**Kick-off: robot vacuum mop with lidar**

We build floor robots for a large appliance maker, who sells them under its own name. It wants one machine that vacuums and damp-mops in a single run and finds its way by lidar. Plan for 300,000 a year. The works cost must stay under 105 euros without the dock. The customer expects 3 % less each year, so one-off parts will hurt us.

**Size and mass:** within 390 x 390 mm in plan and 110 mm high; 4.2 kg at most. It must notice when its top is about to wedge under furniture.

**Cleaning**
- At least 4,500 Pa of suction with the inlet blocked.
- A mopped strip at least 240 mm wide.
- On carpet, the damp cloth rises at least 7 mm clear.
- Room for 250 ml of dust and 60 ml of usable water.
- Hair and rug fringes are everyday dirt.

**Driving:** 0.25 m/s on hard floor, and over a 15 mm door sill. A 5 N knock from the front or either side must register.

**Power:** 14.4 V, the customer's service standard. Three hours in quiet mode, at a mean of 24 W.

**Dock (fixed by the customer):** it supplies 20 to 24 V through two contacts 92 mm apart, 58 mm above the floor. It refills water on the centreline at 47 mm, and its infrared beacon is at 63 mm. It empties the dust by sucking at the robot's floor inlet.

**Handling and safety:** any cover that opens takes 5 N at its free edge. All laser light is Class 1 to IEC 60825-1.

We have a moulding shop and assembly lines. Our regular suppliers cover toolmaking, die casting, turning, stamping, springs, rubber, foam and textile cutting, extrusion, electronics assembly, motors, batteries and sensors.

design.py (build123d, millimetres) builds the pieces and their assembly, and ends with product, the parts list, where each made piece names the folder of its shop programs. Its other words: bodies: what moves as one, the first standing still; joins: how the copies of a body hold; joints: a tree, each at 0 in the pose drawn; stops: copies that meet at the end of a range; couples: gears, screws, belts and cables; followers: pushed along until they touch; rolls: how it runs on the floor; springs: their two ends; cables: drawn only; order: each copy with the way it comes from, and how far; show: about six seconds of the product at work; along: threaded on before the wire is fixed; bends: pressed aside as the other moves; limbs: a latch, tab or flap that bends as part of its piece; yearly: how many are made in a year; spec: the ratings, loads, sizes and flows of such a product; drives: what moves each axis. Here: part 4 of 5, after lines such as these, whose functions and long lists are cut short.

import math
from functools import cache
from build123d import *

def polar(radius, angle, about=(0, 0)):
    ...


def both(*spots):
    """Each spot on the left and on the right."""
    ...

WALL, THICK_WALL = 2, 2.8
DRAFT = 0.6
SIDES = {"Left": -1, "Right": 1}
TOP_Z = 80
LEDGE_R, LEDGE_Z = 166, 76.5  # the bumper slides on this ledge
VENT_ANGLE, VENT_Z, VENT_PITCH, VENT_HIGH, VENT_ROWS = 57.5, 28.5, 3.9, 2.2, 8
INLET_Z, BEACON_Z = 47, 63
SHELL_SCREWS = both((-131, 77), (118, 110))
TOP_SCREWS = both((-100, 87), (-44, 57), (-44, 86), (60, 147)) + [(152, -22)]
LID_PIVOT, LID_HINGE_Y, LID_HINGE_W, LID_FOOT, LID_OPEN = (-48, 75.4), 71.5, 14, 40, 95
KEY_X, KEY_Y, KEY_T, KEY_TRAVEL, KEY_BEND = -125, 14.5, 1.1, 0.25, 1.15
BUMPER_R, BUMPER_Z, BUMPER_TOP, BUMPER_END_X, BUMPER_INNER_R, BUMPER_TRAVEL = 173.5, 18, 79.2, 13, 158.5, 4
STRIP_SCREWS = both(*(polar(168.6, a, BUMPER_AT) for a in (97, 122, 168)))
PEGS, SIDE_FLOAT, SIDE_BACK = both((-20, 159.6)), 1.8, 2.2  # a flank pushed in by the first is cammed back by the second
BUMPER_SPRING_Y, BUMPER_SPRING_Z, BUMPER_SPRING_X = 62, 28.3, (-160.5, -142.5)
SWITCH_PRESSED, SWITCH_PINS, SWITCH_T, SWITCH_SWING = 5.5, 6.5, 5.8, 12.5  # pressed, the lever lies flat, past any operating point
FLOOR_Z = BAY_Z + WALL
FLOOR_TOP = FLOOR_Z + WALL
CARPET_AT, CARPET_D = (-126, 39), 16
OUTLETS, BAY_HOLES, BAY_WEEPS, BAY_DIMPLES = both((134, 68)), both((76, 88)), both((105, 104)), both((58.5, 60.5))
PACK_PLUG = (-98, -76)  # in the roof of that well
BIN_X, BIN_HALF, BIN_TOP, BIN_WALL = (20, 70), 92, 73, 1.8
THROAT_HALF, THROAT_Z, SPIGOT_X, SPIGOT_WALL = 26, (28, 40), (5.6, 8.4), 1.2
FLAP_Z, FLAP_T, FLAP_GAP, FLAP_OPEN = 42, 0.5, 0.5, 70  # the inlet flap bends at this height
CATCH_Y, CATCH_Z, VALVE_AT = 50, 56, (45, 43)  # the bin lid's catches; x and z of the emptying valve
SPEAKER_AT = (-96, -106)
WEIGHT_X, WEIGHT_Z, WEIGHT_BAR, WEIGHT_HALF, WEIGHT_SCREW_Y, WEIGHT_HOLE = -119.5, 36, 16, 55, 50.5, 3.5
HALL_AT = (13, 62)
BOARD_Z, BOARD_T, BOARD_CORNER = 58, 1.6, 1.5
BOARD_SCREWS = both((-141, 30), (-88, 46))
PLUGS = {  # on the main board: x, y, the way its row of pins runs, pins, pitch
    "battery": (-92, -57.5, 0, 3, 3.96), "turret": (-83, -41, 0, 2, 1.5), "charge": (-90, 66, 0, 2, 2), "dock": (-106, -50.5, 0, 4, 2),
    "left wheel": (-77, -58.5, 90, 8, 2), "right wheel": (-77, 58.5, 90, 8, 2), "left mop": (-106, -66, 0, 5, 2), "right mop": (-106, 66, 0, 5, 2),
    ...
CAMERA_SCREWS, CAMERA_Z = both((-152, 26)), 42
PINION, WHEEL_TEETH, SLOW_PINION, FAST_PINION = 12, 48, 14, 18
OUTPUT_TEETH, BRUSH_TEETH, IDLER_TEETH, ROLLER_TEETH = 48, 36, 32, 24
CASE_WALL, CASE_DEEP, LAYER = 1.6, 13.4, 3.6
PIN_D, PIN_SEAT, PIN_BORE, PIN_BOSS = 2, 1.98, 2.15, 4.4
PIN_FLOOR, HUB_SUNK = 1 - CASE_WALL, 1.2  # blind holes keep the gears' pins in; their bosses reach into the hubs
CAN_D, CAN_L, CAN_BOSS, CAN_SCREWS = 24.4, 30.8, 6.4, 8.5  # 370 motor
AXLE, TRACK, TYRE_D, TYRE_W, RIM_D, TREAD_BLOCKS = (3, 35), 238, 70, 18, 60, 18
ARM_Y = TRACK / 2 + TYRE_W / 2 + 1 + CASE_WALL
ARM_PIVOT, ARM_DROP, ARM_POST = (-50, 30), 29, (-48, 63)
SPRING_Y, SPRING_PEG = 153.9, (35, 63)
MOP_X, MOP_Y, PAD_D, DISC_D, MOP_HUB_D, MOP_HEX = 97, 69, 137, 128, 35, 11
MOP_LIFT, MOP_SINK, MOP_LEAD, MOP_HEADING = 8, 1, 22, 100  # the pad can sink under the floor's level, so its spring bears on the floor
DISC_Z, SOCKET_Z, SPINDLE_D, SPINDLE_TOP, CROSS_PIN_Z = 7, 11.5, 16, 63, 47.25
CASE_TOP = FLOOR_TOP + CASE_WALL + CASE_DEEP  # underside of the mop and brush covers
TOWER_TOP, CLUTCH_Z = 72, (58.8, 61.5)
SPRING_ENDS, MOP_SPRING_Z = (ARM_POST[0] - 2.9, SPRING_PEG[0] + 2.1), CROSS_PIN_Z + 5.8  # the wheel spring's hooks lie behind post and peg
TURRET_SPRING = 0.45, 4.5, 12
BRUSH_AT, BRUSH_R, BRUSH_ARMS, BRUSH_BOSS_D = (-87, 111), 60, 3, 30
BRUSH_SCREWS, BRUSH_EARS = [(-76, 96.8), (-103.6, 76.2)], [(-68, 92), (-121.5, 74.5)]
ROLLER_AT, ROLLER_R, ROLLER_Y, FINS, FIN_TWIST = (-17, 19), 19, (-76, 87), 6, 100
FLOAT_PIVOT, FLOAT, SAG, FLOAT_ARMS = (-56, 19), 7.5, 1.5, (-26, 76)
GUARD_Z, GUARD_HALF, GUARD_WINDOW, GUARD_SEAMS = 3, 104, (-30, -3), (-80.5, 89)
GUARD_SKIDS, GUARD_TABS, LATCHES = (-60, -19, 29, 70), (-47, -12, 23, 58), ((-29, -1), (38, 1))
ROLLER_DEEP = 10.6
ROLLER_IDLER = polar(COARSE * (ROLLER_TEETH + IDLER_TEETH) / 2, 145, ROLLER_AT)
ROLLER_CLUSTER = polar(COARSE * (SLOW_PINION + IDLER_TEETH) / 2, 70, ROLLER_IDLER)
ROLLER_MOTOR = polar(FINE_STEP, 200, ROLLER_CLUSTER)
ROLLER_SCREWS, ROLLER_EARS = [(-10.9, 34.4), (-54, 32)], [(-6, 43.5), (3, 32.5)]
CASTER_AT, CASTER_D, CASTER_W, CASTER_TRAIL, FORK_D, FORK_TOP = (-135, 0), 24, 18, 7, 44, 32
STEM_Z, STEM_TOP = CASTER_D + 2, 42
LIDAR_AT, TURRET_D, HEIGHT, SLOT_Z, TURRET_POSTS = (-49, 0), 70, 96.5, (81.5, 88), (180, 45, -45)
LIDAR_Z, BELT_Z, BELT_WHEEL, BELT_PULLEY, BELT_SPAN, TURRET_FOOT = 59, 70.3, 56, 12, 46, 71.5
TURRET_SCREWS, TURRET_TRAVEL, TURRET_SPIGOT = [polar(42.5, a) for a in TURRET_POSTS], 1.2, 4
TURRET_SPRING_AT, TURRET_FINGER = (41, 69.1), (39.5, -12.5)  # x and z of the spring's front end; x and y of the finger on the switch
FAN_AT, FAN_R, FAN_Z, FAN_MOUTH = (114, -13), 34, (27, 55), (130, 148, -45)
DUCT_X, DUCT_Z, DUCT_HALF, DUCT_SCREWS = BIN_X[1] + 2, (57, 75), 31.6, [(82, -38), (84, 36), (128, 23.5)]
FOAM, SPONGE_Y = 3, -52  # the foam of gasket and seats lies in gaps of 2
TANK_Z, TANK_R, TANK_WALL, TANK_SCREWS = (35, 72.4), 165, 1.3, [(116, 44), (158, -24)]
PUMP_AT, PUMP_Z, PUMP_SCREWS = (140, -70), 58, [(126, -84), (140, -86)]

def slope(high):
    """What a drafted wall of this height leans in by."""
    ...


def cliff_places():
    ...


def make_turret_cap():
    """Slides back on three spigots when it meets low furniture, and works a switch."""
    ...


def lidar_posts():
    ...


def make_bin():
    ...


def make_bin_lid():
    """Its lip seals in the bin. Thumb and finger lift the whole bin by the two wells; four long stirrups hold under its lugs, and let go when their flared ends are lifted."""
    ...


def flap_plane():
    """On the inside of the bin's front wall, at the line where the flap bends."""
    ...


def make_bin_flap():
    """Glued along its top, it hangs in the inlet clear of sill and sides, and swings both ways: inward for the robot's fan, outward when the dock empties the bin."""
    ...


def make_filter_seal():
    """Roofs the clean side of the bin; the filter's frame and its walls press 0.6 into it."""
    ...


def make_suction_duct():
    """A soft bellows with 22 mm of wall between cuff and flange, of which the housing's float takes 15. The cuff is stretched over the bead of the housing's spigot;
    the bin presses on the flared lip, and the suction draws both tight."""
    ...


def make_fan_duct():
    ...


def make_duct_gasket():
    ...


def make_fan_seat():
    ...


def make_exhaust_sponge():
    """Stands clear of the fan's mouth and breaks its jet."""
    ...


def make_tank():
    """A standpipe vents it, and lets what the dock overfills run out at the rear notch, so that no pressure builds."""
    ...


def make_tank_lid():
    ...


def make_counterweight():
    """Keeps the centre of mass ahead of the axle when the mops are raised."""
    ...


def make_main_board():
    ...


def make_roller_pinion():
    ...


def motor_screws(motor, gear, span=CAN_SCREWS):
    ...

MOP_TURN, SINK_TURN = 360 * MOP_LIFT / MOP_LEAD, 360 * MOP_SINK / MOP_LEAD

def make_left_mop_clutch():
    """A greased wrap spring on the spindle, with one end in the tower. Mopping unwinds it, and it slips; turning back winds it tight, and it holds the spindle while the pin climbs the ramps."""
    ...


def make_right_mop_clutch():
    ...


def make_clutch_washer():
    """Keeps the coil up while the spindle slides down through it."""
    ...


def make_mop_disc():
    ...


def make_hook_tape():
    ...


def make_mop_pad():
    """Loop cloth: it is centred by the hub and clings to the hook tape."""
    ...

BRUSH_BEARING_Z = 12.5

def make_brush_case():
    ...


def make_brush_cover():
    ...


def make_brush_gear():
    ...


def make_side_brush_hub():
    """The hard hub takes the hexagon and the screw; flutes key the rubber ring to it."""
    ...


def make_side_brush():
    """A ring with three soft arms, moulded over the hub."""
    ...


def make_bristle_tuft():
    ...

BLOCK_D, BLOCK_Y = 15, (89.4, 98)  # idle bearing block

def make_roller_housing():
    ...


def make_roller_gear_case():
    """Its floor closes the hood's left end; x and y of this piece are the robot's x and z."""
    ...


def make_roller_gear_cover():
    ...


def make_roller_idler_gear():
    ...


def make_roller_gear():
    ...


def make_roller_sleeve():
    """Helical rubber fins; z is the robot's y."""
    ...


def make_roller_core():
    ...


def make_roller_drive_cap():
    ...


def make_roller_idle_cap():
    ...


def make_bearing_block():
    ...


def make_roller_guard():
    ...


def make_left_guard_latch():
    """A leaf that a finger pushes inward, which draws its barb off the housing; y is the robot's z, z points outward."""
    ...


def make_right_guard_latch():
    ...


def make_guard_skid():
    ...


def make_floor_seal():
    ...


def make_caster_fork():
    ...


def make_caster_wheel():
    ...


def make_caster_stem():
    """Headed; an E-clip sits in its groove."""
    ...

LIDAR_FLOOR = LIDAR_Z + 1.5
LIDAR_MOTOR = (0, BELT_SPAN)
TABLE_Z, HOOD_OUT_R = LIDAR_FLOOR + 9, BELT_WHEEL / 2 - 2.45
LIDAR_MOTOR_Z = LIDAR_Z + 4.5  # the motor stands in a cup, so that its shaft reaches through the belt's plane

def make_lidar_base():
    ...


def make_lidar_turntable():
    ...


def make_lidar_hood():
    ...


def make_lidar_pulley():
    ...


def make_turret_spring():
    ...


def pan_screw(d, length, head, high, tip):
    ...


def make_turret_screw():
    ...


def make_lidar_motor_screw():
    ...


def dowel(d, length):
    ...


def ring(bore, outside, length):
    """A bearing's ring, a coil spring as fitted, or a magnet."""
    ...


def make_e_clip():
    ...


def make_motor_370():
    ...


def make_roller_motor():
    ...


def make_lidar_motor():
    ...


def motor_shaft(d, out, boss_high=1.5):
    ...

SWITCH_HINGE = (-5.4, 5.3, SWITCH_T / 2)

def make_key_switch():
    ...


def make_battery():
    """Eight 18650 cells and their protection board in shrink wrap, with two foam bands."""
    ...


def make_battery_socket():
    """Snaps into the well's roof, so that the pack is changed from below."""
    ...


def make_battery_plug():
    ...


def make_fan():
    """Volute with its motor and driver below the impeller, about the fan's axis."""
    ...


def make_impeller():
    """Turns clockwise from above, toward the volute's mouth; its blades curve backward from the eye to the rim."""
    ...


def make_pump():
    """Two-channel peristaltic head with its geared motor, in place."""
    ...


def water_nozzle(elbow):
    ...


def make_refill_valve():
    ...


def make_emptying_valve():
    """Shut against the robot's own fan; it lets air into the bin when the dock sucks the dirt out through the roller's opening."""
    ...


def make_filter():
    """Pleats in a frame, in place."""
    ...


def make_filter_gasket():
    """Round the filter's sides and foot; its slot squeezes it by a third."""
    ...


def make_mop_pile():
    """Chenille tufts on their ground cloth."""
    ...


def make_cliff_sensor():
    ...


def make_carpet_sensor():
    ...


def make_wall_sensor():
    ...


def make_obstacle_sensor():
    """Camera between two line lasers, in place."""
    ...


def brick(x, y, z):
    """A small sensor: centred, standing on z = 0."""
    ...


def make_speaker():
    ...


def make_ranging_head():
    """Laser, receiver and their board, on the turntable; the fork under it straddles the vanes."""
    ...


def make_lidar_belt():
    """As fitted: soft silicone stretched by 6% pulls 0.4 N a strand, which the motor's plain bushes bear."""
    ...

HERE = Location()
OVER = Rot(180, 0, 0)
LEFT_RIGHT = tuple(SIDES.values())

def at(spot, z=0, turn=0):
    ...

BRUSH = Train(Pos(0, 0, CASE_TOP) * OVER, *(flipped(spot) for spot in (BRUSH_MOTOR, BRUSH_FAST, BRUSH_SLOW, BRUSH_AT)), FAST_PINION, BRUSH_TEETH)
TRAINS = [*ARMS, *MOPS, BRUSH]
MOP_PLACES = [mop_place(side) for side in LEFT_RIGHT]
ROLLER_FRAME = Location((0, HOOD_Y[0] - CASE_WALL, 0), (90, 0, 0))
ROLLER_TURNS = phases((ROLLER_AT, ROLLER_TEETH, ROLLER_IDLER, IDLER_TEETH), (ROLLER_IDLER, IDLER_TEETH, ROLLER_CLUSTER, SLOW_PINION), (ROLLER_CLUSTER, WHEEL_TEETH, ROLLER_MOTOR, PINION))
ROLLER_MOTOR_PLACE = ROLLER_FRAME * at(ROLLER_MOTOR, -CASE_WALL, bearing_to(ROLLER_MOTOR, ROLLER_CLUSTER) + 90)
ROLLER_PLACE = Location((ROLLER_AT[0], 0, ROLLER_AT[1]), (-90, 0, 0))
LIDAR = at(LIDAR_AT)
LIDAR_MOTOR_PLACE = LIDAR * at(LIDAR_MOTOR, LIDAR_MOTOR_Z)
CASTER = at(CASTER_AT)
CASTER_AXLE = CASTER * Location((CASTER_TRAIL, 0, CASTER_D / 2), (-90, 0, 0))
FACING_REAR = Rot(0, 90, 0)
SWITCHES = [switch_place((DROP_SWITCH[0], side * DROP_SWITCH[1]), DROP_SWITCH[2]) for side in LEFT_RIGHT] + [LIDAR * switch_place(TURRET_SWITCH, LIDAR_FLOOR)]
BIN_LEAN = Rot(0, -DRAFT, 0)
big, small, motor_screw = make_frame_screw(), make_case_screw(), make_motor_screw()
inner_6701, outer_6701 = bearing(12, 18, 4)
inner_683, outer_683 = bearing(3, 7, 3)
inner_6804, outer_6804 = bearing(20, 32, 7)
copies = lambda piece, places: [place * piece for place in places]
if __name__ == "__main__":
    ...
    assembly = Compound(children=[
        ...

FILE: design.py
        MOP_PLACES[0] * make_left_mop_clutch(),  # Left mop clutch-1
        MOP_PLACES[1] * make_right_mop_clutch(),  # Right mop clutch-1
        *copies(make_clutch_washer(), MOP_PLACES),  # Clutch washer
        *copies(brick(2.9, 3.9, 3), [place * Pos(-7.1, 0, TOWER_TOP - 0.6) for place in MOP_PLACES]),  # Mop lift sensor
        *copies(make_mop_disc(), MOP_PLACES),  # Mop disc
        *copies(big, [place * Pos(0, 0, 23.55) for place in MOP_PLACES]),  # Mop disc screw
        *copies(make_hook_tape(), MOP_PLACES),  # Hook tape
        *copies(make_mop_pad(), MOP_PLACES),  # Mop pad
        *copies(make_mop_pile(), MOP_PLACES),  # Mop pile
        # side brush
        HERE * make_brush_case(),  # Brush case-1
        HERE * make_brush_cover(),  # Brush cover-1
        *copies(small, [at(spot, CASE_TOP + CASE_WALL) for spot in BRUSH_SCREWS]),  # Brush case screw
        *copies(big, [at(spot, CASE_TOP + CASE_WALL) for spot in BRUSH_EARS]),  # Brush mounting screw
        BRUSH.motor * make_motor_370(),  # Brush motor-1
        BRUSH.motor * motor_shaft(2, 6.5),  # Brush motor shaft-1
        at(BRUSH_AT) * make_brush_gear(),  # Brush gear-1
        at(BRUSH_AT) * make_side_brush_hub(),  # Side brush hub-1
        at(BRUSH_AT) * make_side_brush(),  # Side brush-1
        *copies(make_bristle_tuft(), [at(BRUSH_AT, 0, 360 * k / BRUSH_ARMS) for k in range(BRUSH_ARMS)]),  # Bristle tuft
        at(BRUSH_AT, 5.5) * OVER * big,  # Side brush screw-1
        # roller
        HERE * make_roller_housing(),  # Roller housing-1
        ROLLER_FRAME * make_roller_gear_case(),  # Roller gear case-1
        ROLLER_FRAME * make_roller_gear_cover(),  # Roller gear cover-1
        *copies(small, [*(ROLLER_FRAME * at(spot) for spot in ROLLER_EARS), *(ROLLER_FRAME * at(spot, ROLLER_DEEP + CASE_WALL) for spot in ROLLER_SCREWS)]),  # Roller case screw
        ROLLER_MOTOR_PLACE * make_roller_motor(),  # Roller motor-1
        ROLLER_MOTOR_PLACE * motor_shaft(2.3, 12, 2),  # Roller motor shaft-1
        ROLLER_FRAME * at(ROLLER_MOTOR, 0, ROLLER_TURNS[3]) * make_roller_pinion(),  # Roller pinion-1
        ROLLER_FRAME * at(ROLLER_IDLER, 0, ROLLER_TURNS[1]) * make_roller_idler_gear(),  # Roller idler gear-1
        ROLLER_FRAME * at(ROLLER_AT) * make_roller_gear(),  # Roller gear-1
        *copies(dowel(PIN_D, 12), [ROLLER_FRAME * at(spot, PIN_FLOOR) for spot in (ROLLER_CLUSTER, ROLLER_IDLER)]),  # Roller gear pin
        ROLLER_FRAME * at(ROLLER_AT, -0.6) * inner_6701,  # Bearing 6701 inner ring-1
        ROLLER_FRAME * at(ROLLER_AT, -0.6) * outer_6701,  # Bearing 6701 outer ring-1
        ROLLER_PLACE * make_roller_sleeve(),  # Roller sleeve-1
        ROLLER_PLACE * make_roller_core(),  # Roller core-1
        ROLLER_PLACE * Pos(0, 0, ROLLER_Y[0]) * OVER * make_roller_drive_cap(),  # Roller drive cap-1
        ROLLER_PLACE * Pos(0, 0, ROLLER_Y[1]) * make_roller_idle_cap(),  # Roller idle cap-1
        ROLLER_PLACE * Pos(0, 0, ROLLER_Y[1] - 5) * dowel(3, 12),  # Roller pin-1
        ROLLER_PLACE * Pos(0, 0, BLOCK_Y[0] + 1.5) * inner_683,  # Bearing 683 inner ring-1
        ROLLER_PLACE * Pos(0, 0, BLOCK_Y[0] + 1.5) * outer_683,  # Bearing 683 outer ring-1
        ROLLER_PLACE * make_bearing_block(),  # Bearing block-1
        HERE * make_roller_guard(),  # Roller guard-1
        Location((0, LATCHES[0][0], 0), (90, 0, 0)) * make_left_guard_latch(),  # Left guard latch-1
        Location((0, LATCHES[1][0], 0), (90, 0, 0)) * make_right_guard_latch(),  # Right guard latch-1
        *copies(make_guard_skid(), [Pos(2.5, y, 0) for y in GUARD_SKIDS]),  # Guard skid
        Plane.YZ.offset(GUARD_WINDOW[1] - 1).location * make_floor_seal(),  # Floor seal-1
        HERE * make_suction_duct(),  # Suction duct-1
        # caster
        CASTER * make_caster_fork(),  # Caster fork-1
        CASTER * make_caster_stem(),  # Caster stem-1
        CASTER * Pos(0, 0, STEM_TOP + 0.22) * make_e_clip(),  # Caster clip-1
        CASTER_AXLE * make_caster_wheel(),  # Caster wheel-1
        CASTER_AXLE * Pos(0, 0, -12) * dowel(3, 24),  # Caster axle-1
        # lidar
        LIDAR * make_lidar_base(),  # Lidar base-1
        *copies(small, [at(spot, LIDAR_FLOOR) for spot in lidar_posts()]),  # Lidar screw
        LIDAR * Pos(0, 0, LIDAR_FLOOR) * inner_6804,  # Bearing 6804 inner ring-1
        LIDAR * Pos(0, 0, LIDAR_FLOOR) * outer_6804,  # Bearing 6804 outer ring-1
        LIDAR * Pos(0, 0, LIDAR_FLOOR - 0.4) * ring(4, 16, 6),  # Lidar coupler-1
        LIDAR * Pos(0, 0, TABLE_Z - 3) * ring(4, 16, 3),  # Lidar coupler rotor-1
        LIDAR * make_lidar_turntable(),  # Lidar turntable-1
        LIDAR * make_ranging_head(),  # Lidar ranging head-1
        LIDAR * make_lidar_hood(),  # Lidar hood-1
        LIDAR_MOTOR_PLACE * make_lidar_motor(),  # Lidar motor-1
        LIDAR_MOTOR_PLACE * motor_shaft(2, 8, 1.2),  # Lidar motor shaft-1
        *copies(make_lidar_motor_screw(), [LIDAR * at(spot, LIDAR_MOTOR_Z + 1.5) for spot in motor_screws(LIDAR_MOTOR, (0, 0))]),  # Lidar motor screw
        LIDAR * at(LIDAR_MOTOR) * make_lidar_pulley(),  # Lidar pulley-1
        LIDAR * Pos(0, 0, BELT_Z) * make_lidar_belt(),  # Lidar belt-1
        LIDAR * make_turret_cap(),  # Turret cap-1
        *copies(make_turret_screw(), [LIDAR * at(spot, TURRET_FOOT + 1.8) for spot in TURRET_SCREWS]),  # Turret screw
        LIDAR * Pos(TURRET_SPRING_AT[0], 0, TURRET_SPRING_AT[1]) * FACING_REAR * make_turret_spring(),  # Turret spring-1
        # air path
        HERE * make_bin(),  # Bin-1
        HERE * make_bin_lid(),  # Bin lid-1
        HERE * make_bin_flap(),  # Bin flap-1

        HERE * make_filter(),  # Filter-1
        HERE * make_filter_gasket(),  # Filter gasket-1
        HERE * make_filter_seal(),  # Filter seal-1
        Pos(VALVE_AT[0], BIN_HALF - BIN_WALL - slope(BIN_TOP - VALVE_AT[1]), VALVE_AT[1]) * Rot(90 - DRAFT, 0, 0) * make_emptying_valve(),  # Emptying valve-1
        Pos(BIN_X[0] + BIN_WALL + slope(BIN_TOP - 32), HALL_AT[1], 32) * BIN_LEAN * FACING_REAR * ring(0, 6, 3),  # Bin magnet-1
        at(HALL_AT, FLOOR_TOP) * brick(3, 8, 11),  # Bin sensor-1
        at(FAN_AT) * make_fan(),  # Fan-1
        at(FAN_AT) * make_impeller(),  # Fan impeller-1
        *copies(make_fan_seat(), [at(FAN_AT, z) for z in (FLOOR_TOP, FAN_Z[1])]),  # Fan seat
        HERE * make_fan_duct(),  # Fan duct-1
        *copies(big, [at(spot, DUCT_Z[0] + WALL) for spot in DUCT_SCREWS]),  # Duct screw
        Plane.YZ.offset(DUCT_X - FOAM).location * make_duct_gasket(),  # Duct gasket-1
        Location((sum(FAN_MOUTH[:2]) / 2, SPONGE_Y, FLOOR_TOP), (90, 0, 0)) * make_exhaust_sponge(),  # Exhaust sponge-1
        # water path
        HERE * make_tank(),  # Tank-1
        HERE * make_tank_lid(),  # Tank lid-1
        *copies(big, [at(spot, TANK_Z[0] + WALL) for spot in TANK_SCREWS]),  # Tank screw
        Pos(0, 0, INLET_Z) * FACING_REAR * make_refill_valve(),  # Refill valve-1
        HERE * make_pump(),  # Pump-1
        *copies(big, [at(spot, PUMP_Z + WALL) for spot in PUMP_SCREWS]),  # Pump screw
        at(OUTLETS[0]) * water_nozzle(False),  # Straight nozzle-1
        at(OUTLETS[1], 0, -80) * water_nozzle(True),  # Elbow nozzle-1
        # electrics
        HERE * make_battery(),  # Battery-1
        at(PACK_PLUG) * make_battery_socket(),  # Battery socket-1
        at(PACK_PLUG) * make_battery_plug(),  # Battery plug-1
        Pos(WEIGHT_X, 0, WEIGHT_Z) * make_counterweight(),  # Counterweight-1
        *copies(pan_screw(2.9, 22, 5.5, 2.4, 2.3), [at(spot, WEIGHT_Z + WEIGHT_BAR) for spot in both((WEIGHT_X, WEIGHT_SCREW_Y))]),  # Counterweight screw
        Pos(0, 0, BOARD_Z) * make_main_board(),  # Main board-1
        *copies(small, [at(spot, BOARD_Z + BOARD_T) for spot in BOARD_SCREWS]),  # Board screw
        *copies(make_key_switch(), [at(spot, BOARD_Z + BOARD_T) for spot in both((KEY_X, KEY_Y))]),  # Key switch
        *copies(ring(0, 3.5, 3), [at(spot, BOARD_Z + BOARD_T + 2) for spot in both((KEY_X, KEY_Y))]),  # Key switch button
        *copies(make_cliff_sensor(), cliff_places()),  # Cliff sensor
        at(CARPET_AT) * make_carpet_sensor(),  # Carpet sensor-1
        HERE * make_wall_sensor(),  # Wall sensor-1
        HERE * make_obstacle_sensor(),  # Obstacle sensor-1
        *copies(big, [at(spot, CAMERA_Z + WALL) for spot in CAMERA_SCREWS]),  # Sensor screw
        at(SPEAKER_AT, FLOOR_TOP) * make_speaker(),  # Speaker-1
    ])

# ---------------------------------------------------------------- the product

UP, DOWN, REAR, FRONT, LEFT, RIGHT = [0, 0, 1], [0, 0, -1], [1, 0, 0], [-1, 0, 0], [0, -1, 0], [0, 1, 0]
WHITE, PALE, GREY, DARK, BLACK, IVORY = "#f4f4f2 plastic", "#dcdcda plastic", "#9a9b9d plastic", "#3a3b3e plastic", "black plastic", "#efe9d8 plastic"
POM = "acetal (POM)"


def some(piece, *numbers):
    return [f"{piece}-{n}" for n in numbers]


def every(piece, count):
    return some(piece, *range(1, count + 1))


def point(place, *spot):
    return list((place * Pos(*spot)).position)


def against(way):
    return [-v for v in way]


def made(material, finish, *names, **more):
    return {name: {"folder": name.lower().replace(" ", "_"), "material": material, "finish": finish, **more} for name in names}


def standard(size, *names):
    return {name: {"bought": size} for name in names}


def unit(what, material, finish, grams, **more):
    return {"bought": what, "material": material, "finish": finish, "grams": grams, **more}


def motor_unit(name, what, grams, thread, pitch, span):
    holes = [{"male": False, "d": thread, "pitch": pitch, "from": [x, 0, 0], "to": [x, 0, -3]} for x in (-span, span)]
    return {name: unit(what, "steel", "zinc steel", grams, threads=holes), name + " shaft": unit(what, "steel", "steel", 0.48 if grams > 70 else 0.24)}


def rings(size, n):
    return [f"Bearing {size} inner ring-{n}", f"Bearing {size} outer ring-{n}"]


def microswitch(n):
    return [f"Microswitch{part}-{n}" for part in ("", " lever", " terminals")]


def hinge(name, on, spot, axis, **more):
    return {"name": name, "type": "hinge", "on": on, "moves": name, "at": list(spot), "axis": list(axis), **more}


def put(copies, way=None, travel=40):
    return {"put": [copies] if isinstance(copies, str) else copies, **({"from": way, "travel": travel} if way else {})}


def group(name, way, travel, *steps):
    return [{"group": name, "steps": list(steps)}, put("@" + name, way, travel)]


MOTOR_370 = "brushed DC motor 370, 12 V, 9000 rpm, 5 mNm, suppressed, with knurled shaft"
MICROSWITCH = "subminiature microswitch with lever, 13 x 6, 3 A, PCB"
FILTER = "washable pleated filter E11 with foam gasket, 75 x 46 x 9"
BLOWER = "centrifugal blower with brushless motor and driver, 14.4 V 45 W, 34000 rpm, 5500 Pa"

pieces = {
    **made("ABS", WHITE, "Upper shell", "Top cover", "Lid", "Rear panel", "Bumper", "Bumper strip", "Bottom cover", "Turret cap", "Side brush hub"),
    **made("PC-ABS", PALE, "Chassis", "Left wheel housing", "Right wheel housing", "Fan duct", "Lid hinge"),
    **made("ABS", GREY, "Roller guard", "Roller housing", "Mop disc", "Roller drive cap", "Roller idle cap", "Bin lid", "Arc strip"),
    **made("ABS", DARK, "Wheel hub", "Lidar turntable", "Lidar hood"),
    **made("PBT-GF30", DARK, "Left arm case", "Right arm case", "Left arm cover", "Right arm cover", "Mop case", "Mop cover", "Brush case", "Brush cover",
           "Roller gear case", "Roller gear cover", "Lidar base"),
    **made("ABS", "clear", "Bin"),
    **made("PC", WHITE, "Key strip", flexible=True),
    **made("PC", BLACK, "Front window", "Side window"),
    **made("PP", IVORY, "Tank", "Tank lid"),
    **made(POM, IVORY, "Motor pinion", "Roller pinion", "First cluster gear", "Slow cluster gear", "Fast cluster gear", "Wheel gear", "Left mop gear", "Right mop gear", "Brush gear",
           "Roller idler gear", "Roller gear", "Lidar pulley", "Thrust button"),
    **made(POM, GREY, "Bearing block"),
    **made("ABS", GREY, "Left guard latch", "Right guard latch", flexible=True),
    **made("PBT-GF30", BLACK, "Mop spindle"),
    **made("PA6", BLACK, "Caster fork", "Caster wheel"),
    **made("TPE", "black rubber", "Tyre", "Suction duct"),
    **made("TPE", PALE, "Side brush"),
    **made("TPE", "#c4161f plastic", "Roller sleeve"),
    **made("rubber EPDM", DARK, "Floor seal", "Bin flap"),
    **made("foam", DARK, "Duct gasket", "Filter seal", "Fan seat", "Exhaust sponge"),
    **made("PET", PALE, "Clutch washer"),
    **made("felt", "black rubber", "Guard skid"),
    **made("fabric", PALE, "Hook tape", "Mop pad"),
    **made("stainless steel 304", "steel", "Roller core"),
    **made("brass C260", "nickel", "Charging contact", flexible=True),
    **made("cold-heading steel C10C", "zinc steel", "Caster stem"),
    **made("mild steel S235", "zinc steel", "Counterweight"),
    **made("spring steel", "steel", "Wheel spring", "Bumper spring", "Turret spring"),
    **made("stainless spring steel 301", "steel", "Left mop clutch", "Right mop clutch", flexible=True),
    **made("stainless steel 304", "steel", "Mop spring"),
    **made("FR4", "green", "Main board"),
    **standard("TAPPING 2.9x9.5", "Bottom screw", "Shell screw", "Wheel housing screw", "Wheel screw", "Mop mounting screw", "Mop disc screw", "Brush mounting screw", "Side brush screw",
               "Duct screw", "Tank screw", "Pump screw", "Sensor screw"),
    **standard("TAPPING 2.2x6.5", "Top cover screw", "Arm screw", "Mop case screw", "Brush case screw", "Roller case screw", "Lidar screw", "Board screw"),
    **{name: unit(f"thread-forming screw 2.2 x 6.5, {head}, cross recess", "steel", "zinc steel", grams, threads=[{"male": True, "d": 2.2, "pitch": -0.8, "from": [0, 0, z], "to": [0, 0, -6.5]}])
       for name, head, grams, z in (("Strip screw", "countersunk head", 0.18, -0.9), ("Turret screw", "flange head 6.6", 0.4, 0))},
    **standard("TAPPING 2.9x22", "Counterweight screw"), **standard("ISO7045 M2.5x4", "Motor screw"), **standard("ISO7045 M2x3", "Lidar motor screw"),  # the metric ones go in with thread locker
    **standard("ISO2338 2x20", "Hinge pin"), **standard("ISO2338 2x12", "Roller gear pin"), **standard("ISO2338 2x16", "Gear pin"), **standard("ISO2338 4x45", "Arm pivot pin"),
    # the ridges of these pins and of the motors' shafts stand 0.1 proud and bite into the plastic; they are drawn smooth
    "Cross pin": unit("grooved pin ISO 8740 2.5 x 20, stainless", "stainless steel", "steel", 0.77),
    "Roller pin": unit("steel pin 3 x 12, knurled at one end", "steel", "steel", 0.66),
    "Caster axle": unit("steel pin 3 x 24, knurled at one end", "steel", "steel", 1.3),
    **standard("DIN6799 3.2", "Caster clip"), **standard("MAGNET 10x3", "Mop magnet"), **standard("MAGNET 6x3", "Bin magnet", "Lid magnet"),
    **{f"Bearing {size} {part} ring": {"bought": f"BEARING {size}"} for size in (683, 688, 6804) for part in ("inner", "outer")},
    **{f"Bearing {size} {part} ring": unit(f"thin ball bearing {size}-2RS, {sizes}", "steel", "steel", grams * share)
       for size, sizes, grams in ((6701, "12 x 18 x 4", 3), (6704, "20 x 27 x 4", 6)) for part, share in (("inner", 0.4), ("outer", 0.6))},
    **motor_unit("Wheel motor", MOTOR_370 + " and Hall encoder", 56, 2.5, 0.45, CAN_SCREWS),
    **motor_unit("Mop motor", MOTOR_370, 52, 2.5, 0.45, CAN_SCREWS),
    **motor_unit("Brush motor", MOTOR_370, 52, 2.5, 0.45, CAN_SCREWS),
    **motor_unit("Roller motor", "small brushed DC motor 385, 12 V, 9500 rpm, with knurled shaft", 75.2, 2.5, 0.45, 8),
    **motor_unit("Lidar motor", "small brushed DC motor 300, 6 V, 5000 rpm, with knurled shaft", 21.6, 2, 0.4, 8.5),
    "Microswitch": unit(MICROSWITCH, "PBT", BLACK, 0.7),
    "Microswitch lever": unit(MICROSWITCH, "stainless steel", "steel", 0.1),
    "Microswitch terminals": unit(MICROSWITCH, "brass", "brass", 0.05),
    **{name: unit("tactile switch 6 x 6 x 5", "PA6", BLACK, grams) for name, grams in (("Key switch", 0.27), ("Key switch button", 0.03))},
    "Battery": unit("lithium-ion pack 4S2P, 14.4 V 5.2 Ah, with protection board and thermistor", "lithium-ion cells", "#2f62b0 plastic", 415),
    "Battery socket": unit("keyed panel socket, 3 pins at 4 mm, 10 A", "PA6", IVORY, 1.4),
    "Battery plug": unit("keyed plug, 3 pins at 4 mm, 10 A", "PA6", IVORY, 1.4),
    "Fan": unit(BLOWER, "PBT-GF30", BLACK, 155),
    "Fan impeller": unit(BLOWER, "PBT-GF30", BLACK, 15),
    "Pump": unit("two-channel peristaltic pump with geared motor, 5 V 1 W", "acetal", IVORY, 28),
    "Straight nozzle": unit("barbed drip nozzle, straight, for 2 mm tube", "PC", WHITE, 0.2),
    "Elbow nozzle": unit("barbed drip nozzle, elbow, for 2 mm tube", "PC", WHITE, 0.3),
    "Refill valve": unit("silicone duckbill check valve, 7 mm", "silicone", GREY, 0.5),
    "Emptying valve": unit("silicone umbrella valve, 22 mm, opens at 6 kPa", "silicone", GREY, 0.6),
    "Filter": unit(FILTER, "polyester", WHITE, 9),
    "Filter gasket": unit(FILTER, "foam", DARK, 0.4),
    "Mop pile": unit("polyester microfibre chenille, 137 mm round", "fabric", "#d9dadc plastic", 12),
    "Bristle tuft": unit("nylon bristle tuft, 0.15 mm filaments", "nylon bristles", PALE, 0.1, flexible=True),
    "Vent mesh": unit("polyester mesh, self-adhesive", "fabric", DARK, 0.2),
    "Lidar belt": unit("round belt 2 mm, endless, 198 long, silicone 50 Shore A", "silicone", "black rubber", 0.7),
    "Lidar ranging head": unit("laser triangulation ranging module, 785 nm, class 1, 5 V, with slot encoder", "PC", BLACK, 24),
    "Lidar coupler": unit("inductive power and optical data coupler, 5 V, fixed half", "ferrite", BLACK, 4),
    "Lidar coupler rotor": unit("inductive power and optical data coupler, 5 V, turning half", "ferrite", BLACK, 2),
    "Dock sensor": unit("infrared dock beacon receiver, 3.3 V", "PC", BLACK, 0.6),
    "Cliff sensor": unit("infrared reflective cliff sensor, 3.3 V", "PC", "smoked", 1.2),
    "Carpet sensor": unit("ultrasonic carpet sensor 300 kHz, 3.3 V", "aluminium", BLACK, 3),
    "Wall sensor": unit("infrared wall distance sensor, 3.3 V", "PC", BLACK, 4),
    "Obstacle sensor": unit("infrared structured light module, 3.3 V", "PC", BLACK, 14),
    "Bumper sensor": unit("slotted optical switch, 8 mm gap, 3.3 V", "PC", BLACK, 0.9),
    "Mop lift sensor": unit("reflective optical switch, 3.3 V", "PC", BLACK, 0.1),
    "Bin sensor": unit("Hall switch on carrier, 3.3 V", "FR4", BLACK, 0.4),
    "Speaker": unit("voice loudspeaker with film cone, 28 mm, 8 ohm 1 W", "steel", "zinc steel", 5),
}

GUARD_LATCHES = [f"{Side} guard latch-1" for Side in SIDES]
bodies = {
    "frame": ["Chassis-1"],
    "lid": ["Lid-1", *every("Lid hinge", 2), "Lid magnet-1"],
    "bin": ["Bin-1", "Bin lid-1", "Bin flap-1", "Filter-1", "Filter gasket-1", "Filter seal-1", "Emptying valve-1", "Bin magnet-1"],
    "bumper": ["Bumper-1", "Bumper strip-1", *every("Strip screw", len(STRIP_SCREWS)), "Front window-1", "Side window-1"],
    "turret": ["Turret cap-1"],
    "caster": ["Caster fork-1", "Caster stem-1", "Caster clip-1", "Caster axle-1"],
    "caster wheel": ["Caster wheel-1"],
    "lidar": ["Lidar turntable-1", "Bearing 6804 inner ring-1", "Lidar ranging head-1", "Lidar coupler rotor-1", "Lidar hood-1"],
    "lidar rotor": ["Lidar pulley-1", "Lidar motor shaft-1"],
    "fan": ["Fan impeller-1"],
    "side brush": ["Brush gear-1", "Bearing 688 inner ring-3", "Side brush hub-1", "Side brush-1", *every("Bristle tuft", BRUSH_ARMS), "Side brush screw-1"],
    "roller housing": ["Roller housing-1", "Roller gear case-1", "Roller gear cover-1", *every("Roller case screw", 4), "Roller motor-1", *some("Motor screw", 11, 12), *every("Roller gear pin", 2),
                       "Bearing 6701 outer ring-1", "Bearing 683 outer ring-1", "Bearing block-1", "Roller guard-1", *GUARD_LATCHES, *every("Guard skid", 4), "Floor seal-1"],
    "roller": ["Roller gear-1", "Bearing 6701 inner ring-1", "Roller sleeve-1", "Roller core-1", "Roller drive cap-1", "Roller idle cap-1", "Roller pin-1", "Bearing 683 inner ring-1"],
    "roller idler": ["Roller idler gear-1"],
    "roller cluster": ["Slow cluster gear-3"],
    "roller rotor": ["Roller pinion-1", "Roller motor shaft-1"],
}
joints = [
    hinge("lid", "frame", (LID_PIVOT[0], 0, LID_PIVOT[1]), LEFT, range=[0, LID_OPEN], holds_by="hand"),  # two magnets keep it shut; open, it leans on its stop
    {"name": "bin", "type": "slide", "on": "frame", "moves": "bin", "at": [sum(BIN_X) / 2, 0, FLOOR_TOP], "axis": UP, "range": [0, 60], "comes_out": True, "holds_by": "hand", "after": {"lid": LID_OPEN}},
    {"name": "bumper", "type": "slide", "on": "frame", "moves": "bumper", "at": [PEGS[0][0], 0, LEDGE_Z], "axis": REAR, "range": [0, BUMPER_TRAVEL]},  # with its side float, a knock on a flank swings that side back alone
    {"name": "turret", "type": "slide", "on": "frame", "moves": "turret", "at": [*LIDAR_AT, TURRET_FOOT], "axis": REAR, "range": [0, TURRET_TRAVEL]},
    hinge("caster", "frame", (*CASTER_AT, FORK_TOP), UP),
    hinge("caster wheel", "caster", point(CASTER_AXLE, 0, 0, 0), LEFT),
    hinge("lidar", "frame", (*LIDAR_AT, LIDAR_FLOOR), UP),
    hinge("lidar rotor", "frame", point(LIDAR_MOTOR_PLACE, 0, 0, 0), UP),
    hinge("fan", "frame", (*FAN_AT, FAN_Z[0] + 8), DOWN),
    hinge("side brush", "frame", (*BRUSH_AT, BRUSH_BEARING_Z), UP),
    hinge("roller housing", "frame", (FLOAT_PIVOT[0], 0, FLOAT_PIVOT[1]), LEFT, range=[-SAG, FLOAT], holds_by="load", lifted=True),  # it rides on the floor
    *(hinge(name, "roller housing", point(ROLLER_FRAME, *spot, 0), LEFT) for name, spot in
      (("roller", ROLLER_AT), ("roller idler", ROLLER_IDLER), ("roller cluster", ROLLER_CLUSTER), ("roller rotor", ROLLER_MOTOR))),
]
stops = [
    {"joint": "lid", "at": LID_OPEN, "between": ["Lid hinge-1", "Top cover-1"]},
    {"joint": "lid", "at": 0, "between": ["Lid-1", "Upper shell-1"]},
    {"joint": "bin", "at": 0, "between": ["Bin-1", "Chassis-1"]},
    {"joint": "bumper", "at": 0, "between": ["Bumper-1", "Upper shell-1"]},
    {"joint": "bumper", "at": BUMPER_TRAVEL, "between": ["Bumper-1", "Chassis-1"]},
    *({"joint": "turret", "at": end, "between": ["Turret cap-1", "Lidar base-1"]} for end in (0, TURRET_TRAVEL)),
    {"joint": "roller housing", "at": -SAG, "between": ["Roller housing-1", "Bottom cover-1"]},
    {"joint": "roller housing", "at": FLOAT, "between": ["Roller housing-1", "Chassis-1"]},
]
couples = [
    {"follows": "lidar rotor", "drive": "lidar", "between": ["Lidar pulley-1", "Lidar turntable-1"], "belt": "Lidar belt-1"},
    {"follows": "roller idler", "drive": "roller", "ratio": -ROLLER_TEETH / IDLER_TEETH, "between": ["Roller idler gear-1", "Roller gear-1"]},
    {"follows": "roller cluster", "drive": "roller idler", "ratio": -IDLER_TEETH / SLOW_PINION, "between": ["Slow cluster gear-3", "Roller idler gear-1"]},
    {"follows": "roller rotor", "drive": "roller cluster", "ratio": -WHEEL_TEETH / PINION, "between": ["Roller pinion-1", "Slow cluster gear-3"]},
]
drives = [
    {"joint": "roller", "by": ["Roller motor-1", "Roller motor shaft-1"], "rated": 0.045, "peak": 0.15, "speed": 1350 * 6},
    {"joint": "side brush", "by": ["Brush motor-1", "Brush motor shaft-1"], "rated": 0.05, "peak": 0.2, "speed": 280 * 6},
    {"joint": "lidar", "by": ["Lidar motor-1", "Lidar motor shaft-1"], "rated": 0.0025, "peak": 0.01, "speed": 300 * 6},
    {"joint": "fan", "by": ["Fan-1", "Fan impeller-1"], "rated": 0.01, "peak": 0.02, "speed": 34000 * 6},
]
joins = [
    *([strip, "Bottom cover-1", "glue"] for strip in every("Arc strip", 6)),
    *([mesh, "Upper shell-1", "glue"] for mesh in every("Vent mesh", 2)),
    ["Key strip-1", "Upper shell-1", "glue"],
    *([arm, "Lid-1", "weld"] for arm in every("Lid hinge", 2)), ["Lid magnet-1", "Lid-1", "glue"], ["Lid magnet-2", "Upper shell-1", "glue"],
    *([contact, "Rear panel-1", "snap"] for contact in every("Charging contact", 2)), ["Dock sensor-1", "Rear panel-1", "glue"],
    *([pane, "Bumper-1", "glue"] for pane in ("Front window-1", "Side window-1")),
    *([part, "Chassis-1", "press"] for part in (*every("Cliff sensor", 4), "Carpet sensor-1")),  # a push fit; the bottom cover keeps them in
    *([part, "Chassis-1", "glue"] for part in (*every("Bumper sensor", 2), "Wall sensor-1", "Bin sensor-1", "Straight nozzle-1", "Elbow nozzle-1")),
    # the suction duct's flange is glued to the chassis; its cuff only grips the floating housing's spigot, and slips off when the module is changed
    *([part, "Chassis-1", "glue"] for part in ("Speaker-1", "Fan seat-1", "Suction duct-1", "Exhaust sponge-1")), ["Fan seat-2", "Fan-1", "glue"], ["Duct gasket-1", "Fan duct-1", "glue"],
    ["Tank lid-1", "Tank-1", "weld"], ["Refill valve-1", "Tank-1", "press"],
    ["Battery socket-1", "Chassis-1", "snap"], ["Battery plug-1", "Battery socket-1", "press"],  # the plug is held by its sprung contacts
    *([switch, "Main board-1", "solder"] for switch in every("Key switch", 2)),
    ["Bin lid-1", "Bin-1", "snap"], ["Bin flap-1", "Bin-1", "glue"], ["Filter seal-1", "Bin lid-1", "glue"], ["Emptying valve-1", "Bin-1", "snap"], ["Bin magnet-1", "Bin-1", "glue"],
    ["Caster stem-1", "Caster fork-1", "press"], ["Caster axle-1", "Caster fork-1", "press"], ["Caster clip-1", "Caster stem-1", "snap"],
    ["Bearing 6804 outer ring-1", "Lidar base-1", "press"], ["Bearing 6804 inner ring-1", "Lidar turntable-1", "press"], ["Lidar coupler-1", "Lidar base-1", "glue"], ["Microswitch-3", "Lidar base-1", "glue"],
    # the coupler's turning half is also soldered to the ranging module by short leads, which are left out
    ["Lidar ranging head-1", "Lidar turntable-1", "glue"], ["Lidar coupler rotor-1", "Lidar ranging head-1", "glue"], ["Lidar hood-1", "Lidar turntable-1", "glue"], ["Lidar pulley-1", "Lidar motor shaft-1", "press"],
    ["Bearing 688 outer ring-3", "Brush case-1", "press"], ["Bearing 688 inner ring-3", "Brush gear-1", "press"],
    *(["Side brush-1", insert, "overmould"] for insert in ("Side brush hub-1", *every("Bristle tuft", BRUSH_ARMS))),
    *([part, "Roller gear case-1", "press"] for part in (*every("Roller gear pin", 2), "Bearing 6701 outer ring-1")),
    ["Bearing 6701 inner ring-1", "Roller gear-1", "press"], ["Roller pinion-1", "Roller motor shaft-1", "press"],
    ["Roller sleeve-1", "Roller core-1", "overmould"], ["Roller drive cap-1", "Roller core-1", "glue"], ["Roller idle cap-1", "Roller core-1", "glue"],
    ["Roller pin-1", "Roller idle cap-1", "press"], ["Bearing 683 inner ring-1", "Roller pin-1", "press"], ["Bearing 683 outer ring-1", "Bearing block-1", "press"],
    ["Roller guard-1", "Roller housing-1", "snap"], ["Roller guard-1", "Roller gear cover-1", "snap"], ["Floor seal-1", "Roller guard-1", "glue"],
    *([part, "Roller guard-1", "glue"] for part in (*GUARD_LATCHES, *every("Guard skid", 4))), *([latch, "Roller housing-1", "snap"] for latch in GUARD_LATCHES),
]
followers = []
springs = [{"copy": "Turret spring-1", **{end: [body, point(LIDAR, TURRET_SPRING_AT[0] + x, 0, TURRET_SPRING_AT[1])] for end, body, x in (("from", "turret", 0), ("to", "frame", TURRET_SPRING[2]))}}]
limbs = [{"name": "bin flap", "of": "Bin flap-1", "box": [[BIN_X[0], -THROAT_HALF - 3, FLOOR_TOP], [BIN_X[0] + 5, THROAT_HALF + 3, FLAP_Z]], "at": list(flap_plane().offset(FLAP_T / 2).origin), "axis": LEFT, "range": [0, FLAP_OPEN]}]

# The five three-stage gearboxes: the joint they turn, the body that carries them, axis, case, motor, second cluster and last gear
GEARBOXES = [
    ("left wheel", "left arm", LEFT, "Left arm case-1", ("Wheel motor", 1), "Slow cluster gear-1", "Wheel gear-1"),
    ("right wheel", "right arm", LEFT, "Right arm case-1", ("Wheel motor", 2), "Slow cluster gear-2", "Wheel gear-2"),
    ("left mop", "frame", UP, "Mop case-1", ("Mop motor", 1), "Fast cluster gear-1", "Left mop gear-1"),
    ("right mop", "frame", DOWN, "Mop case-2", ("Mop motor", 2), "Fast cluster gear-2", "Right mop gear-1"),
    ("side brush", "frame", UP, "Brush case-1", ("Brush motor", 1), "Fast cluster gear-3", "Brush gear-1"),
]
for n, (train, (name, carrier, axis, case, (motor, m), second, last)) in enumerate(zip(TRAINS, GEARBOXES), 1):
    chain = [(name, last), (name + " second stage", second), (name + " first stage", f"First cluster gear-{n}"), (name + " rotor", f"Motor pinion-{n}")]
    for (slow, wheel), (fast, gear), place, step in zip(chain, chain[1:], (train.second, train.first, train.pinion), train.steps):
        bodies[fast] = [gear]
        joints.append(hinge(fast, carrier, place.position, axis))
        couples.append({"follows": fast, "drive": slow, "ratio": -1 / step, "between": [gear, wheel]})
    bodies[name + " rotor"].append(f"{motor} shaft-{m}")
    joins += [[f"Motor pinion-{n}", f"{motor} shaft-{m}", "press"], *([pin, case, "press"] for pin in some("Gear pin", 2 * n - 1, 2 * n))]

for n, (Side, side) in enumerate(SIDES.items(), 1):
    arm, wheel, mop, lift, well = (f"{Side.lower()} {name}" for name in ("arm", "wheel", "mop", "mop lift", "wheel housing-1"))
    well, spin = well.capitalize(), [0, 0, -side]
    bodies[arm] = [f"{Side} arm case-1", f"{Side} arm cover-1", *some("Arm screw", 3 * n - 2, 3 * n - 1, 3 * n), f"Wheel motor-{n}", f"Bearing 688 outer ring-{n}",
                   *some("Gear pin", 2 * n - 1, 2 * n), *some("Motor screw", 2 * n - 1, 2 * n)]
    bodies[wheel] = [f"{name}-{n}" for name in ("Wheel gear", "Bearing 688 inner ring", "Wheel hub", "Tyre", "Wheel screw")]
    bodies[mop] = [f"{Side} mop gear-1", *some("Bearing 6704 inner ring", 2 * n - 1, 2 * n)]
    bodies[lift] = [f"{name}-{n}" for name in ("Mop spindle", "Cross pin", "Mop magnet", "Thrust button", "Mop disc", "Mop disc screw", "Hook tape", "Mop pad", "Mop pile")]
    joints = [hinge(arm, "frame", (ARM_PIVOT[0], side * ARM_Y, ARM_PIVOT[1]), RIGHT, range=[0, ARM_DROP], lifted=True),
              hinge(wheel, arm, (AXLE[0], side * TRACK / 2, AXLE[1]), LEFT),
              hinge(mop, "frame", (MOP_X, side * MOP_Y, FLOOR_Z), spin),
              # the mop's own motor works the lift by turning back; going forward, the pin leaves the ramp and floats along its step
              {**hinge(lift, mop, (MOP_X, side * MOP_Y, CROSS_PIN_Z), spin, range=[-SINK_TURN, MOP_TURN], lifted=True, holds_by=[f"{Side} mop clutch-1", f"Mop spindle-{n}"]), "type": "screw", "pitch": -side * MOP_LEAD}, *joints]
    stops += [{"joint": arm, "at": end, "between": [f"{Side} arm cover-1", well]} for end in (0, ARM_DROP)]
    stops += [{"joint": lift, "at": end, "between": [f"Cross pin-{n}", f"{Side} mop gear-1"]} for end in (-SINK_TURN, MOP_TURN)]
    drives += [{"joint": wheel, "by": [f"Wheel motor-{n}", f"Wheel motor shaft-{n}"], "rated": 0.2, "peak": 0.6, "speed": 82 * 6},
               {"joint": mop, "by": [f"Mop motor-{n}", f"Mop motor shaft-{n}"], "rated": 0.15, "peak": 0.45, "speed": 200 * 6}]
    springs += [{"copy": f"Wheel spring-{n}", "from": [arm, [SPRING_ENDS[0], side * SPRING_Y, ARM_POST[1]]], "to": ["frame", [SPRING_ENDS[1], side * SPRING_Y, SPRING_PEG[1]]]},
                {"copy": f"Mop spring-{n}", "from": [lift, [MOP_X, side * MOP_Y, MOP_SPRING_Z]], "to": ["frame", [MOP_X, side * MOP_Y, TOWER_TOP]]},
                {"copy": f"Bumper spring-{n}", **{end: [body, [x, side * BUMPER_SPRING_Y, BUMPER_SPRING_Z]] for end, body, x in zip(("from", "to"), ("bumper", "frame"), BUMPER_SPRING_X)}}]
    joins += [[f"Microswitch-{n}", well, "glue"], [f"Arm pivot pin-{n}", well, "press"],
              [f"Bearing 688 outer ring-{n}", f"{Side} arm case-1", "press"], [f"Bearing 688 inner ring-{n}", f"Wheel gear-{n}", "press"], [f"Tyre-{n}", f"Wheel hub-{n}", "overmould"],
              [f"Bearing 6704 outer ring-{2 * n - 1}", f"Mop case-{n}", "press"], [f"Bearing 6704 outer ring-{2 * n}", f"Mop cover-{n}", "press"],
              *([ring, f"{Side} mop gear-1", "press"] for ring in some("Bearing 6704 inner ring", 2 * n - 1, 2 * n)),
              [f"Clutch washer-{n}", f"Mop cover-{n}", "glue"], [f"Mop lift sensor-{n}", f"Mop cover-{n}", "glue"],
              [f"Cross pin-{n}", f"Mop spindle-{n}", "press"], [f"Mop magnet-{n}", f"Mop spindle-{n}", "glue"], [f"Thrust button-{n}", f"Mop spindle-{n}", "rests"],
              [f"Mop disc screw-{n}", f"Mop magnet-{n}", "magnet"], [f"Hook tape-{n}", f"Mop disc-{n}", "glue"], [f"Mop pile-{n}", f"Mop pad-{n}", "sew"],
              [f"Mop pad-{n}", f"Hook tape-{n}", "glue"]]  # hook and loop: the pad peels off for washing

for n, (place, name, pusher) in enumerate(zip(SWITCHES, ("left drop switch", "right drop switch", "turret switch"), ("Wheel motor-1", "Wheel motor-2", "Turret cap-1")), 1):
    bodies[name] = [f"Microswitch lever-{n}"]
    joints.append(hinge(name, "frame", point(place, *SWITCH_HINGE), (place * Pos(0, 0, -1)).position - place.position, range=[0, SWITCH_SWING]))
    followers.append({"joint": name, "between": [f"Microswitch lever-{n}", pusher], "toward": -1})

for n, (Side, side) in enumerate(SIDES.items(), 1):
    key, button = f"{Side.lower()} key", f"{Side.lower()} key switch"
    bodies[button] = [f"Key switch button-{n}"]
    limbs.append({"name": key, "of": "Key strip-1", "box": [[KEY_X - 12, min(side * 3, side * 40), BOARD_Z], [KEY_X + 12, max(side * 3, side * 40), TOP_Z + 1]],
                  "at": [KEY_X, side * 3, TOP_Z - KEY_T / 2], "axis": [-side, 0, 0], "range": [0, KEY_BEND]})
    joints.append({"name": button, "type": "slide", "on": "frame", "moves": button, "at": [KEY_X, side * KEY_Y, BOARD_Z + BOARD_T + 2], "axis": DOWN, "range": [0, KEY_TRAVEL]})
    followers.append({"joint": button, "between": [f"Key switch button-{n}", "Key strip-1"], "toward": -1})


def wheel_module(n, Side, side):
    out, inward = [0, side, 0], [0, -side, 0]
    arm = group(f"{Side} arm", FRONT, 120, put(f"{Side} arm case-1"), put(some("Gear pin", 2 * n - 1, 2 * n), out), put(rings(688, n), out),
                put([f"Wheel motor-{n}", f"Wheel motor shaft-{n}"], inward), put(some("Motor screw", 2 * n - 1, 2 * n), out),
                *(put(f"{name}-{n}", out) for name in ("Motor pinion", "First cluster gear", "Slow cluster gear", "Wheel gear")),
                put(f"{Side} arm cover-1", out), put(some("Arm screw", 3 * n - 2, 3 * n - 1, 3 * n), out),
                *group(f"{Side} wheel", inward, 60, put(f"Wheel hub-{n}"), put(f"Tyre-{n}", out)),  # the tyre is moulded onto its hub
                put(f"Wheel screw-{n}", inward))
    return group(f"{Side} wheel module", UP, 90, put(f"{Side} wheel housing-1"), put(microswitch(n), UP), *arm,
                 put(f"Arm pivot pin-{n}", out, 60), put(f"Wheel spring-{n}", out))


def motor_on_cover(name, cover, motor, m, n, *more):
    return group(name, UP, 60, put(cover), put([f"{motor}-{m}", f"{motor} shaft-{m}"], UP), put(some("Motor screw", 2 * n - 1, 2 * n), DOWN), put(f"Motor pinion-{n}", DOWN), *more)


def mop_module(n, Side):
    return group(f"{Side} mop drive", UP, 80, put(f"Mop case-{n}"), put(some("Gear pin", 2 * n + 3, 2 * n + 4), UP), put(rings(6704, 2 * n - 1), UP), put(f"{Side} mop gear-1", UP),
                 put(f"Fast cluster gear-{n}", UP), put(f"First cluster gear-{n + 2}", UP), put(rings(6704, 2 * n), UP),
                 *group(f"{Side} spindle", DOWN, 70, put(f"Mop spindle-{n}"), put(f"Mop magnet-{n}", DOWN)),
                 put(f"Cross pin-{n}", [*polar(1, SIDES[Side] * MOP_HEADING + 180), 0]), put(f"Thrust button-{n}", UP), put(f"Mop spring-{n}", UP),
                 *motor_on_cover(f"{Side} mop cover", f"Mop cover-{n}", "Mop motor", n, n + 2, put(f"{Side} mop clutch-1", DOWN), put(f"Clutch washer-{n}", DOWN), put(f"Mop lift sensor-{n}", UP)),
                 put(some("Mop case screw", 2 * n - 1, 2 * n), UP))


def mop_disc(n, Side):
    return group(f"{Side} mop disc", DOWN, 40, put(f"Mop disc-{n}"), put(f"Mop disc screw-{n}", UP), put(f"Hook tape-{n}", DOWN),
                 *group(f"{Side} pad", DOWN, 20, put(f"Mop pad-{n}"), put(f"Mop pile-{n}", DOWN)))


order = [
    put("Chassis-1"),
    put(["Straight nozzle-1", "Elbow nozzle-1", "Speaker-1", "Bin sensor-1", "Wall sensor-1", "Fan seat-1", "Exhaust sponge-1", "Battery socket-1"], UP, 60),
    put(every("Bumper sensor", 2), UP),
    put([*every("Cliff sensor", 4), "Carpet sensor-1"], DOWN),
    *mop_module(1, "Left"), *mop_module(2, "Right"), put(every("Mop mounting screw", 6), UP, 60),
    put(["Fan-1", "Fan impeller-1"], UP, 60), put("Fan seat-2", UP),
    *group("duct", UP, 40, put("Fan duct-1"), put("Duct gasket-1", FRONT)), put(every("Duct screw", 3), UP),
    *group("tank", UP, 60, put("Tank-1"), put("Tank lid-1", UP)), put(every("Tank screw", 2), UP, 60),
    put("Pump-1", UP), put(every("Pump screw", 2), UP),
    *group("rear panel", UP, 70, put("Rear panel-1"), put([*every("Charging contact", 2), "Dock sensor-1"], REAR)), put("Refill valve-1", REAR),
    *group("caster", DOWN, 60, put("Caster fork-1"), put("Caster stem-1", DOWN), put("Caster wheel-1", DOWN), put("Caster axle-1", LEFT)), put("Caster clip-1", FRONT, 12),
    *group("roller module", DOWN, 80, put("Roller housing-1"),
           *group("roller gear case", LEFT, 60, put("Roller gear case-1"), put(every("Roller gear pin", 2), LEFT), put(rings(6701, 1), LEFT),
                  put(["Roller motor-1", "Roller motor shaft-1"], RIGHT), put(some("Motor screw", 11, 12), LEFT), put("Roller pinion-1", LEFT)),
           put(some("Roller case screw", 1, 2), LEFT), *(put(gear, LEFT) for gear in ("Slow cluster gear-3", "Roller idler gear-1", "Roller gear-1", "Roller gear cover-1")),
           put(some("Roller case screw", 3, 4), LEFT)),
    put("Suction duct-1", DOWN, 50),
    *group("brush drive", UP, 70, put("Brush case-1"), put(some("Gear pin", 9, 10), UP), put(rings(688, 3), UP),
           *(put(gear, UP) for gear in ("Brush gear-1", "Fast cluster gear-3", "First cluster gear-5")),
           *motor_on_cover("brush cover", "Brush cover-1", "Brush motor", 1, 5), put(every("Brush case screw", 2), UP)),
    put(every("Brush mounting screw", 2), UP, 60),
    *wheel_module(1, "Left", -1), *wheel_module(2, "Right", 1), put(every("Wheel housing screw", 6), DOWN),
    put("Counterweight-1", UP), put(every("Counterweight screw", 2), UP),
    put("Obstacle sensor-1", UP), put(every("Sensor screw", 2), UP),
    *group("board", UP, 40, put("Main board-1"), *(put([f"Key switch-{n}", f"Key switch button-{n}"], UP) for n in (1, 2))), put(every("Board screw", 4), UP),
    *group("lidar", UP, 50, put("Lidar base-1"), put(["Lidar motor-1", "Lidar motor shaft-1"], DOWN), put(every("Lidar motor screw", 2), UP), put("Lidar pulley-1", UP),
           put(rings(6804, 1), UP), put("Lidar coupler-1", UP), put(microswitch(3), UP), put("Turret spring-1", UP),
           *group("lidar head", UP, 40, put("Lidar turntable-1"), put("Lidar ranging head-1", UP), put("Lidar coupler rotor-1", DOWN), put("Lidar hood-1", UP)),
           {"put": ["Lidar belt-1"], "in_place": "wound"}),  # the endless belt is stretched over both pulleys
    put(every("Lidar screw", 4), UP), put("Turret cap-1", UP), put(every("Turret screw", 3), UP),
    *group("bin", UP, 70, put("Bin-1"), put("Bin magnet-1", UP, 60), {"put": ["Bin flap-1"], "path": [[3, 0, 0], [0, 0, 60]]}, {"put": ["Emptying valve-1"], "path": [[0, -8, 0], [0, 0, 50]]}, put(["Filter-1", "Filter gasket-1"], UP, 60),
           *group("bin lid", UP, 40, put("Bin lid-1"), put("Filter seal-1", DOWN))),
    *group("top", UP, 100, put("Upper shell-1"), *({"put": [f"Vent mesh-{n}"], "path": [[*polar(-4, side * VENT_ANGLE), 0], [0, 0, -60]]} for n, side in enumerate(LEFT_RIGHT, 1)),
           put("Lid magnet-2", UP),
           *group("lid", UP, 40, put("Lid-1"), put([*every("Lid hinge", 2), "Lid magnet-1"], DOWN), put("Hinge pin-1", LEFT, 25), put("Hinge pin-2", RIGHT, 25)),
           put("Top cover-1", UP), put(every("Top cover screw", len(TOP_SCREWS)), DOWN, 70),
           {"group": "bumper", "steps": [put("Bumper-1"), put("Front window-1", REAR), put("Side window-1", LEFT)]},
           {"put": ["@bumper"], "path": [[0, 0, 2.5], [-60, 0, 0]]}, put(every("Bumper spring", 2), REAR)),
    put(every("Shell screw", len(SHELL_SCREWS)), DOWN, 70),
    put("Key strip-1", UP),
    put("Bumper strip-1", DOWN), put(every("Strip screw", len(STRIP_SCREWS)), DOWN),
    put("Battery plug-1", DOWN, 60), put("Battery-1", DOWN, 60),
    *group("bottom", DOWN, 40, put("Bottom cover-1"), put(every("Arc strip", 6), DOWN)), put(every("Bottom screw", 7), DOWN),
    {"group": "roller", "steps": [put("Roller core-1"), put("Roller sleeve-1", RIGHT, 180), put("Roller drive cap-1", LEFT),  # the sleeve is moulded onto the core
                                  *group("idle cap", RIGHT, 40, put("Roller idle cap-1"), put("Roller pin-1", RIGHT)),
                                  *group("bearing block", RIGHT, 40, put("Bearing block-1"), put(rings(683, 1), LEFT))]},
    {"put": ["@roller"], "path": [[0, 4.6, 0], [0, 0, -50]]},
    *group("guard", DOWN, 40, put("Roller guard-1"), put(GUARD_LATCHES, UP), put(every("Guard skid", 4), DOWN), put("Floor seal-1", DOWN)),
    # the brush is moulded round its hub and tufts
    *group("side brush", DOWN, 30, put("Side brush hub-1"), put("Side brush-1", UP), *(put(f"Bristle tuft-{k + 1}", [*polar(1, 360 * k / BRUSH_ARMS), -0.165]) for k in range(BRUSH_ARMS))), put("Side brush screw-1", DOWN),
    *mop_disc(1, "Left"), *mop_disc(2, "Right"),
]


def pin(plug, n=None, z=BOARD_Z + BOARD_T):
    """Over pin n of a plug on the main board, or over its middle."""
    x, y, angle, pins, pitch = PLUGS[plug]
    return *polar(0 if n is None else (n - (pins + 1) / 2) * pitch, angle, (x, y)), z


def lead(d, colour, *corners):
    """A cable through its corners, bent to a radius of over three diameters; a corner is (x, y, z), or (x, y, z, the body that holds it)."""
    spots, held = [Vector(c[:3]) for c in corners], [c[3] if len(c) > 3 else "frame" for c in corners]
    ways = [(b - a).normalized() for a, b in zip(spots, spots[1:])]
    through = [[held[0], list(spots[0]), list(ways[0])]]
    for body, spot, before, after in zip(held[1:], spots[1:], ways, ways[1:]):
        reach = 3.2 * d * math.tan(math.radians(before.get_angle(after)) / 2)
        through += [[body, list(spot - before * reach), list(before)], [body, list(spot + after * reach), list(after)]]
    return {"d": d, "finish": colour + " plastic", "through": through + [[held[-1], list(spots[-1]), list(ways[-1])]]}


def cord(d, colour, plug, n, z, *corners):
    """Rises from its plug to the height z."""
    return lead(d, colour, pin(plug, n), pin(plug, n, z), *corners)


def twin(d, plug, pins, z, corners, *ends):
    """A red and a black wire side by side, each with its own last corners."""
    return [cord(d, colour, plug, n, z + way * d * 0.4, *((x + way * d * 0.4, y + way * d * 0.4, h + way * d * 0.4) for x, y, h in corners), *end)
            for colour, n, way, end in zip(("red", "black"), pins, (1, -1), ends)]


def triple(plug, pins, z, *corners):
    """A sensor's supply, signal and return wires, side by side."""
    return [cord(0.8, colour, plug, n, z + way * 0.5, *((x + way * 0.6, y + way * 0.6, h + way * 0.5) for x, y, h in corners[:-1]),
                 (corners[-1][0] + way * 0.6, corners[-1][1] + way * 0.6, corners[-1][2])) for colour, n, way in zip(("red", "yellow", "black"), pins, (1, 0, -1))]


def to_tabs(motor, length, span, way, *body):
    """The last corners of the two wires that meet a motor's solder tabs from one side."""
    tabs = [Vector(point(motor, side * span, 0, -length - 0.9)) for side in (1, -1)]
    return [[(*(tab + Vector(way)), *body), (*tab, *body)] for tab in tabs]


def to_switch(place):
    return [[point(place, x, -11, SWITCH_T / 2), point(place, x, -5, SWITCH_T / 2)] for x in (0, -5.08)]


HIGH, LOW = 72.6, 69.8  # the harness runs at these heights over the wheel motors

# Rails
#   PACK  14.4 V (12 to 16.6), 7.5 A fuse, from the pack (side-entry plug battery, with its thermistor). A step-down charger, 1.5 A and then 16.6 V, feeds it from the dock's 20 to 24 V
#         (plugs charge and dock); it needs no controller, and starts a flat pack with 0.2 A
#   VBAT  behind the main switch, a MOSFET that the left key or the dock closes and the controller holds; switched off, the pack gives some 15 microamperes
#   VDD   3.3 V, linear regulator on VBAT: motor controller
#   +5V   2 A, step-down converter on VBAT, switched by the controller: lidar head and motor, pump, loudspeaker amplifier
#   +3V3  2 A, step-down converter on VBAT, switched by the controller: mapping computer with Wi-Fi, gyroscope, encoders and sensors
# Loads, each with its driver or input and its plug
#   wheel motors, 1.4 A peak: a DRV8231A bridge each; Hall encoders and drop switches: timer and digital inputs; plugs left wheel, right wheel
#   mop motors, 1.4 A peak: a DRV8231A bridge each, reversed to lift; lift sensors: digital inputs; plugs left mop, right mop
#   roller motor, limited to 2.4 A, and side brush motor, 1.1 A: a DRV8231A bridge each; plugs roller, brush
#   the currents of roller, side brush and mops: analogue inputs; the controller stops a motor that has stood at its limit for a second
#   fan, 3.2 A: its own driver on VBAT, PWM out and tacho in; plug fan, with two pins a pole
#   lidar motor, 0.3 A, and pump, 0.2 A: a low-side MOSFET with its diode each; lidar head: serial input of the mapping computer; plugs lidar, pump
#   four cliff sensors, carpet and wall sensor, the dock's voltage: analogue inputs; obstacle sensor: serial port; bumper sensors, turret switch, bin sensor, dock sensor: digital inputs; a plug each
#   loudspeaker: class D amplifier; plug speaker
# Power, in the quiet mode that the run time is given for: fan 6.5 W, roller 4, mops 5, wheels 2.4, side brush 0.8, electronics 4; 23 W in all, and 3 h from 75 Wh. At full power the pack lasts 1 h.
# There is no stop button: either key, a drop switch or the watchdog sets all bridge inputs low, and the bridges sleep. A long press on the left key switches the robot off.
cables = [
    cord(2.4, "black", "fan", None, HIGH, (-72, -97.4, HIGH), (78, -97.4, HIGH), (78, -62, HIGH), (84, -46, 68), (84, -46, 30.5), (*polar(26, 227.7, FAN_AT), 30.5)),
    *twin(1, "pump", (1, 2), LOW, [(-74, -84, LOW), (-58, -97.4, LOW), (122, -97.4, LOW)], *([(122 + 0.4 * way, y, 65.7), (134.3, y, 65.7)] for way, y in ((1, -47), (-1, -43)))),
    cord(1.6, "yellow", "dock", 3, 67.5, (-80, -100.5, 67.5), (-60, -100.5, LOW), (124, -100.5, LOW), (*polar(169.6, -37), 54), (*polar(169.6, -29), 46), (*polar(165, -24), 44),
         (*polar(165, -12), 44), (167, -18, BEACON_Z), (169.4, -6, BEACON_Z)),
